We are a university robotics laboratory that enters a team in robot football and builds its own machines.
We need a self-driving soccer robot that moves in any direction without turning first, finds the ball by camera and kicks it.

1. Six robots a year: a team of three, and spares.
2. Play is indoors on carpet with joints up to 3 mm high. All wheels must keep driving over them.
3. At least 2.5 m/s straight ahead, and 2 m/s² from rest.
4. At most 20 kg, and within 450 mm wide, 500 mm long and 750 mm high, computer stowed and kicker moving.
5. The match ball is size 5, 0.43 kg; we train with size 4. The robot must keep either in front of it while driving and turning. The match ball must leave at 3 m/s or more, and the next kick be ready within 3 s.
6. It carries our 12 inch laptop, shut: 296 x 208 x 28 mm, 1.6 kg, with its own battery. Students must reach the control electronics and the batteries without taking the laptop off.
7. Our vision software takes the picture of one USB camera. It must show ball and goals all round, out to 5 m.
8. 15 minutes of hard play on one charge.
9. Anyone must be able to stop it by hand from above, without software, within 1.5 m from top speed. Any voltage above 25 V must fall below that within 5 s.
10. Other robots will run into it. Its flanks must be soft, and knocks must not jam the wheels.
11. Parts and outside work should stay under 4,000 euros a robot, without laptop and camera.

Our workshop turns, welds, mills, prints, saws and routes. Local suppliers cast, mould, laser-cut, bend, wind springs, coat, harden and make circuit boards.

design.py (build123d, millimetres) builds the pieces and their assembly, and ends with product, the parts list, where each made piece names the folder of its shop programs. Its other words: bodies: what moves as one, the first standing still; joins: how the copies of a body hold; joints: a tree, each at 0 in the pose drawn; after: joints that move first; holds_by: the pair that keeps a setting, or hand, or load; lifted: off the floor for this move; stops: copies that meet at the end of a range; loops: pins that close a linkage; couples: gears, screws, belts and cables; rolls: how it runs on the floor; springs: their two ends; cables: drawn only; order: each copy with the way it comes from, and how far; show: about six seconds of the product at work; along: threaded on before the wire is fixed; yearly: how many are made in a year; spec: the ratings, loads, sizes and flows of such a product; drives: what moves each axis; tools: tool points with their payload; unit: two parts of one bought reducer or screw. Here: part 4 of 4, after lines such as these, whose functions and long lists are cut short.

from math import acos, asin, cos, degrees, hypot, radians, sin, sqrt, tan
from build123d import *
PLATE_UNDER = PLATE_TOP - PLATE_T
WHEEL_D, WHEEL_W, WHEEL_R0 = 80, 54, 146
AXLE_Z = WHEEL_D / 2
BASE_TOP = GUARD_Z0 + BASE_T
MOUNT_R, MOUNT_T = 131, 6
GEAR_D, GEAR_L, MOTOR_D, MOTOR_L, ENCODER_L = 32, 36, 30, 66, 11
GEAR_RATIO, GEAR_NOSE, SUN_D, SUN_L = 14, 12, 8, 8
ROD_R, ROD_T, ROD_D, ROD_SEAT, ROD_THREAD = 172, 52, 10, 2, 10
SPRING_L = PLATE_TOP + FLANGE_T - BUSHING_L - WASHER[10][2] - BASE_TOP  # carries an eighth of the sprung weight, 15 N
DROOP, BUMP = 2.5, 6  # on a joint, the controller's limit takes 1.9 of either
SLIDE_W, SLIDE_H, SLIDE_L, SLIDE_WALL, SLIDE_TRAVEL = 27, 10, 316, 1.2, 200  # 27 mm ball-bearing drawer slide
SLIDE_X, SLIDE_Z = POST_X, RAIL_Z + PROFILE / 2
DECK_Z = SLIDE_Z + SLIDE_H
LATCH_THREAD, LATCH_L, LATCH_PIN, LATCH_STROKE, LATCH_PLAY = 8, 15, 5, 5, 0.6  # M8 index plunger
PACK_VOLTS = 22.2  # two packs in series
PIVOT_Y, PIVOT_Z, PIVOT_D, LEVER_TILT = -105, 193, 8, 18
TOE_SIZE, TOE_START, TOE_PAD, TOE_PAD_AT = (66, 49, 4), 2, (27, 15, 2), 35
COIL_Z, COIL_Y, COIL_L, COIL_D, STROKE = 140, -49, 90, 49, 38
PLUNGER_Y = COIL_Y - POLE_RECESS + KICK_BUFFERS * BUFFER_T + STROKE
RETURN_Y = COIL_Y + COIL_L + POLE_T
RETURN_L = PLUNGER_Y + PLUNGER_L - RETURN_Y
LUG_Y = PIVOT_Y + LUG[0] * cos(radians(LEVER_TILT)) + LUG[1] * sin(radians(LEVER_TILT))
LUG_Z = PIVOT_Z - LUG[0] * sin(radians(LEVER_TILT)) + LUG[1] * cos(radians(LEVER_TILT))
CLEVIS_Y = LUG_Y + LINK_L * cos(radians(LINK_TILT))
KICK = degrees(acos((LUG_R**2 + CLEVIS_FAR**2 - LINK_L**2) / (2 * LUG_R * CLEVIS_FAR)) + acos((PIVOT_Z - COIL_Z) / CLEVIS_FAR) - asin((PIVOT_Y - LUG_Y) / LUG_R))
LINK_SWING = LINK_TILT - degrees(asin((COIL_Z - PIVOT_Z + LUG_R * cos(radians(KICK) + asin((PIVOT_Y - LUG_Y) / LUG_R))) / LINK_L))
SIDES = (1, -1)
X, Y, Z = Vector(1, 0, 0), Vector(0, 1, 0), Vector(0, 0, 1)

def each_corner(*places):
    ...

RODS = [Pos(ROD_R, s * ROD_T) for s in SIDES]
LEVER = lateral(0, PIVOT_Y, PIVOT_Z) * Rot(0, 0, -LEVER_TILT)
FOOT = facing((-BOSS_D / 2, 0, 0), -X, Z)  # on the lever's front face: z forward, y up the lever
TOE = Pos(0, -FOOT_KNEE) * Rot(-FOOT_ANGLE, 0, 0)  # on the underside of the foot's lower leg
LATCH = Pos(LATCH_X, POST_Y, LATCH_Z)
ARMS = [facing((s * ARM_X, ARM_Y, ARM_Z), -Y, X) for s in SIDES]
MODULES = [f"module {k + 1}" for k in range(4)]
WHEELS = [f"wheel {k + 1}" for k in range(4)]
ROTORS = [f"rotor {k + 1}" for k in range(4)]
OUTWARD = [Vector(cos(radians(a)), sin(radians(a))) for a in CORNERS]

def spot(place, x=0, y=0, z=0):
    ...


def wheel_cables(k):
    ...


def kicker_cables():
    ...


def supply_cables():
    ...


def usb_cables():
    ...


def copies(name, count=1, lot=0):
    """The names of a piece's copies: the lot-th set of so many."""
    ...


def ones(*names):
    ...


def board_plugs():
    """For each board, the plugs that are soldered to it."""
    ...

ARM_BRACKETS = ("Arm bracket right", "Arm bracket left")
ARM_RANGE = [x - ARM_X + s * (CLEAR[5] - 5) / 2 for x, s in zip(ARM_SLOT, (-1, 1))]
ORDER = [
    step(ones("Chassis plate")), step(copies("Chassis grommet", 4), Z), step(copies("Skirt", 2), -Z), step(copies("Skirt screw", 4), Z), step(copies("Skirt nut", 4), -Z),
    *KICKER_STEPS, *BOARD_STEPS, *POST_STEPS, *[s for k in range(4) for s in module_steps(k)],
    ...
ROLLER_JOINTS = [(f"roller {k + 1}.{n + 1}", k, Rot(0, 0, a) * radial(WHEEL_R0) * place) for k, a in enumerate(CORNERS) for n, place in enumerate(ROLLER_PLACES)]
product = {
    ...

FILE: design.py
    "joins": [
        *[[f"Bearing outer ring-{k}", f"Bearing plate-{k}", "press"] for k in (1, 2, 3, 4)],
        *[[f"Sun pinion-{k}", f"Motor rotor-{k}", "press"] for k in (1, 2, 3, 4)],
        *[[bush, "Kick lever-1", "press"] for bush in copies("Pivot bush", 2)], *[[nut, "Shelf-1", "press"] for nut in copies("Shelf nut", 8)],
        ["Lever pin-1", "Kick lever-1", "press"], ["Rod bush-1", "Front pole-1", "press"],
        *[[dowel, f"Module base-{k + 1}", "press"] for k in range(4) for dowel in copies("Dowel", 4, k)],
        *[[f"Bracket shim-{k}", f"Rail-{k}", "glue"] for k in (1, 2)],  # so that it stays when the head is lifted off
        *[[buffer, "Front pole-1", "glue"] for buffer in copies("Buffer", 2)], ["Buffer-3", "Buffer-2", "glue"], ["Toe pad-1", "Toe plate-1", "glue"], ["Coil-1", "Bobbin-1", "linked"],
        *[[f"Corner foam-{k}", f"Wheel guard-{k}", "glue"] for k in (1, 2, 3, 4)], ["Button foam-1", "Stop bracket-1", "glue"],
        # Neutral-cure silicone, which a blade cuts again
        *[["Clear tube-1", other, "glue"] for other in ones("Tube base", "Mirror cap")], ["Top disc-1", "Mirror cap-1", "glue"],
        # These are screwed in, and the glue is thread locker that a tool undoes
        *[[f"Axle cap-{k}", f"Axle-{k}", "glue"] for k in (1, 2, 3, 4)], ["Push rod-1", "Plunger-1", "glue"], ["Retainer screw-1", "Plunger-1", "glue"],
        # Each pad is two halves of hook-and-loop tape, one stuck to each side, so that laptop and packs peel off
        *[[pad, other, "glue"] for pad in copies("Laptop pad", 2) for other in ones("Deck", "Laptop")],
        *[[f"Battery pad-{k}", f"{other}-{k}", "glue"] for k in (1, 2) for other in ("Battery", "Battery cage")],
        # The hinge caps come fitted to the laptop
        *[[cap, "Laptop-1", "glue"] for cap in copies("Laptop hinge cap", 2)],
        # The sockets' springs hold the USB plugs, which pull out by hand
        ["USB plug-1", "Laptop-1", "press"], ["USB plug-2", "Laptop-1", "press"], ["USB plug-3", "Camera-1", "press"],
        # Each strap also runs through two slots in its cage's floor, and so ties the pack to the cage
        *[[f"Battery strap-{k}", f"Battery-{k}", "tie"] for k in (1, 2)],
        *[[f"Link tie-{3 * k + tie}", f"Bumper-{4 * k + n}", "tie"] for k in (0, 1) for tie, pair in ((1, (1, 3)), (2, (1, 2)), (3, (3, 4))) for n in pair],
        *[[f"Anchor tie-{n}", other, "tie"] for n in (1, 2, 3, 4) for other in (f"Bumper-{2 * n}", "Chassis plate-1")],
        *[[tie, "Head bracket-2", "tie"] for tie in copies("Lead tie", 2)],
        # A socket and its plug are drawn as one piece: only the socket is soldered to the board, and the plug pulls out
        *[[part, board, "solder"] for board, parts in board_plugs() for part in parts],
        # After soldering, each can gets a 4 mm bead of neutral-cure silicone round its foot, with one gap for air, so that its pins take no knocks
        *[[can, "Kicker board-1", "glue"] for can in copies("Kick capacitor", 2)],
    ],
    "joints": [
        *[{"name": f"suspension {k + 1}", "type": "slide", "on": "chassis", "moves": MODULES[k], "at": list(OUTWARD[k] * ROD_R + Z * PLATE_UNDER), "axis": [0, 0, 1], "range": [-DROOP, BUMP], "lifted": True} for k in range(4)],
        *[{"name": WHEELS[k], "type": "hinge", "on": MODULES[k], "moves": WHEELS[k], "at": list(OUTWARD[k] * (WHEEL_R0 + WHEEL_W / 2) + Z * AXLE_Z), "axis": list(OUTWARD[k])} for k in range(4)],
        *[{"name": ROTORS[k], "type": "hinge", "on": MODULES[k], "moves": ROTORS[k], "at": list(OUTWARD[k] * (MOUNT_R - GEAR_L) + Z * AXLE_Z), "axis": list(OUTWARD[k])} for k in range(4)],
        *[{"name": name, "type": "hinge", "on": WHEELS[k], "moves": name, "at": list(place.position), "axis": list(place.z_axis.direction)} for name, k, place in ROLLER_JOINTS],
        {"name": "plunger", "type": "slide", "on": "chassis", "moves": "plunger", "at": [0, PLUNGER_Y, COIL_Z], "axis": [0, -1, 0], "range": [0, STROKE]},
        # Lever and link have no stops of their own: the plunger's buffers end their swing.
        {"name": "kick", "type": "hinge", "on": "chassis", "moves": "lever", "at": [0, PIVOT_Y, PIVOT_Z], "axis": [-1, 0, 0], "range": [0, KICK]},
        {"name": "link", "type": "hinge", "on": "plunger", "moves": "link", "at": [0, CLEVIS_Y, COIL_Z], "axis": [1, 0, 0], "range": [-LINK_SWING, 0]},
        # Each arm is set along its slot and clamped by its screw.
        *[{"name": f"arm {k + 1}", "type": "slide", "on": "chassis", "moves": f"arm {k + 1}", "at": list(ARMS[k].position), "axis": [SIDES[k], 0, 0], "range": ARM_RANGE,
           "holds_by": [f"Arm core-{k + 1}", f"{ARM_BRACKETS[k]}-1"]} for k in (0, 1)],
        # The latch's own spring holds its pin up in the deck; the knob is drawn down to slide the deck.
        {"name": "latch", "type": "slide", "on": "chassis", "moves": "latch", "at": list(LATCH.position), "axis": [0, 0, -1], "range": [0, LATCH_STROKE], "holds_by": ["Latch body-1", "Latch pin-1"]},
        {"name": "deck", "type": "slide", "on": "chassis", "moves": "deck", "at": [SLIDE_X, 0, DECK_Z], "axis": [0, 1, 0], "range": [0, SLIDE_TRAVEL], "after": {"latch": LATCH_STROKE}, "holds_by": ["Latch pin-1", "Deck-1"]},
    ],
    # The gearhead's two planetary stages are drawn as one carrier without teeth
    "couples": [{"follows": ROTORS[k], "drive": WHEELS[k], "ratio": GEAR_RATIO, "between": [f"Sun pinion-{k + 1}", f"Gearhead shaft-{k + 1}"], "unit": True} for k in range(4)],
    "loops": [{"between": ["link", "lever"], "at": [0, LUG_Y, LUG_Z], "axis": [1, 0, 0]}],

    "stops": [
        *[{"joint": f"suspension {k + 1}", "at": at, "between": [f"Damper-{2 * k + 1}", f"{other}-{2 * k + 1}"]} for k in range(4) for at, other in ((-DROOP, "Damper rod"), (BUMP, "Damper rubber"))],
        *[{"joint": "latch", "at": at, "between": ["Latch pin-1", "Latch body-1"]} for at in (0, LATCH_STROKE)],
        {"joint": "plunger", "at": 0, "between": ["Push rod-1", "Buffer-1"]}, {"joint": "plunger", "at": STROKE, "between": ["Plunger-1", "Buffer-3"]},
        *[{"joint": f"arm {k + 1}", "at": at, "between": [f"Arm screw-{k + 1}", f"{ARM_BRACKETS[k]}-1"]} for k in (0, 1) for at in ARM_RANGE],
        {"joint": "deck", "at": 0, "between": ["Slide runner-1", "Slide catch-1"]}, {"joint": "deck", "at": SLIDE_TRAVEL, "between": ["Slide runner-1", "Slide track-1"]},
    ],
    "springs": [
        *[{"copy": f"Wheel spring-{n + 1}", "from": [MODULES[n // 2], list(spot(p, z=BASE_TOP))], "to": ["chassis", list(spot(p, z=BASE_TOP + SPRING_L))]} for n, p in enumerate(each_corner(*RODS))],
        {"copy": "Return spring-1", "from": ["chassis", [0, RETURN_Y, COIL_Z]], "to": ["plunger", [0, RETURN_Y + RETURN_L, COIL_Z]]},
    ],
    # Wheels: 26 mN m/A x 14 x 0.8 gives 0.87 N m at 3 A and 1.75 N m at 6 A; 500 rpm is 2.1 m/s at the rim.
    # Plunger: 19,000 ampere-turns pull 260 N, and a kick takes 50 ms. The ball leaves at about 3.5 m/s, 37 degrees upward, enough for 5 m on carpet.
    # The plunger's "rated" is its mean pull during a kick: the coil takes pulses only, and the return spring holds it at rest
    "drives": [
        *[{"joint": WHEELS[k], "by": [f"Motor-{k + 1}", f"Motor rotor-{k + 1}"], "rated": 0.87, "peak": 1.75, "speed": 3000, "brake": False} for k in range(4)],
        {"joint": "plunger", "by": ["Coil-1", "Plunger-1"], "rated": 150, "peak": 260, "speed": 3000, "brake": False},
    ],
    "tools": [{"on": "Toe plate-1", "at": list(spot(LEVER * FOOT * TOE, y=-TOE_PAD_AT)), "payload_kg": 0.43}],  # a size 5 ball, which is pushed and kicked but not carried
    # Supply: two 11.1 V 5 Ah packs in series (22.2 V, 30 A), through the 25 A fuse and the main switch to the control board's XT60.
    #   Each pack is charged by itself, to 12.3 V: the right one through its fused charging lead, the left one unplugged.
    # Drive rail, 22.2 V, 14 A rated and 26 A peak: from the control board's 30 A changeover relay, with a surge suppressor. A wheel's outlet has a 10 A fuse, the kicker's 3 A.
    #   Each wheel: XT30 pair to its motor board (a bridge that limits itself to 6 A), XT30 pair to the motor (3 A, 6 A peak), four-core lead from its encoder to a hardware counter, on a five-pin plug that no bus socket takes.
    #   Kicker board, 2 A: behind a soft-start switch that latches off on a short, a step-up stage that regulates itself charges 36000 uF to 57 V (58 J) in two seconds; the coil is fired through the XT60 pair (53 A at its peak).
    # The stop button's pair cuts the relay's coil and the enable line. The relay then lays 0.68 ohm across the drive rail, which brakes the motors (19 A, about 1.2 m from 3 m/s);
    #   without enable the bridges are off, the coil cannot fire, and 100 ohm empties the store (to 12 V in 6 s). The main switch does the same.
    # Logic rail, 5 V 3 A, from the control board's regulator behind a slow 2 A fuse: controller, and a three-core lead to the ball sensor.
    # Four-core bus leads (ground, enable, data, clock) run to the motor and kicker boards, which make their own 5 V from the drive rail.
    # The packs' thermistors have two-core leads to the control board. The laptop runs on its own battery and feeds the camera by USB (5 V 0.5 A). No holding brakes, no fans.
    "cables": [*(c for k in range(4) for c in wheel_cables(k)), *kicker_cables(), *supply_cables(), *usb_cables()],
    "order": ORDER,
    "rolls": {"along": [0, -1, 0], "wheels": [[WHEELS[k], *copies("Roller", 6, k)] for k in range(4)]},
    "show": [
        {"move": {"roll": 400}, "seconds": 1.5},
        {"move": {"plunger": STROKE}, "seconds": 0.3}, {"move": {"plunger": 0}, "seconds": 0.7}, {"move": {"roll": 0}, "seconds": 1.5},
        {"move": {"latch": LATCH_STROKE}, "seconds": 0.2}, {"move": {"deck": SLIDE_TRAVEL}, "seconds": 0.9}, {"move": {"deck": 0}, "seconds": 0.9}, {"move": {"latch": 0}, "seconds": 0.2},
    ],
    "spec": {
        "grams": 17000, "volts": PACK_VOLTS, "watts": 300,
        "work": [{"drive": "plunger", "by": "motor", "out": "kick", "travel": round(KICK), "newtons": 4600, "rated": 150}],
        "loads": [{"joint": "kick", "newton_metres": 19}, *[{"joint": wheel, "newton_metres": 1.75} for wheel in WHEELS]],
    },
}
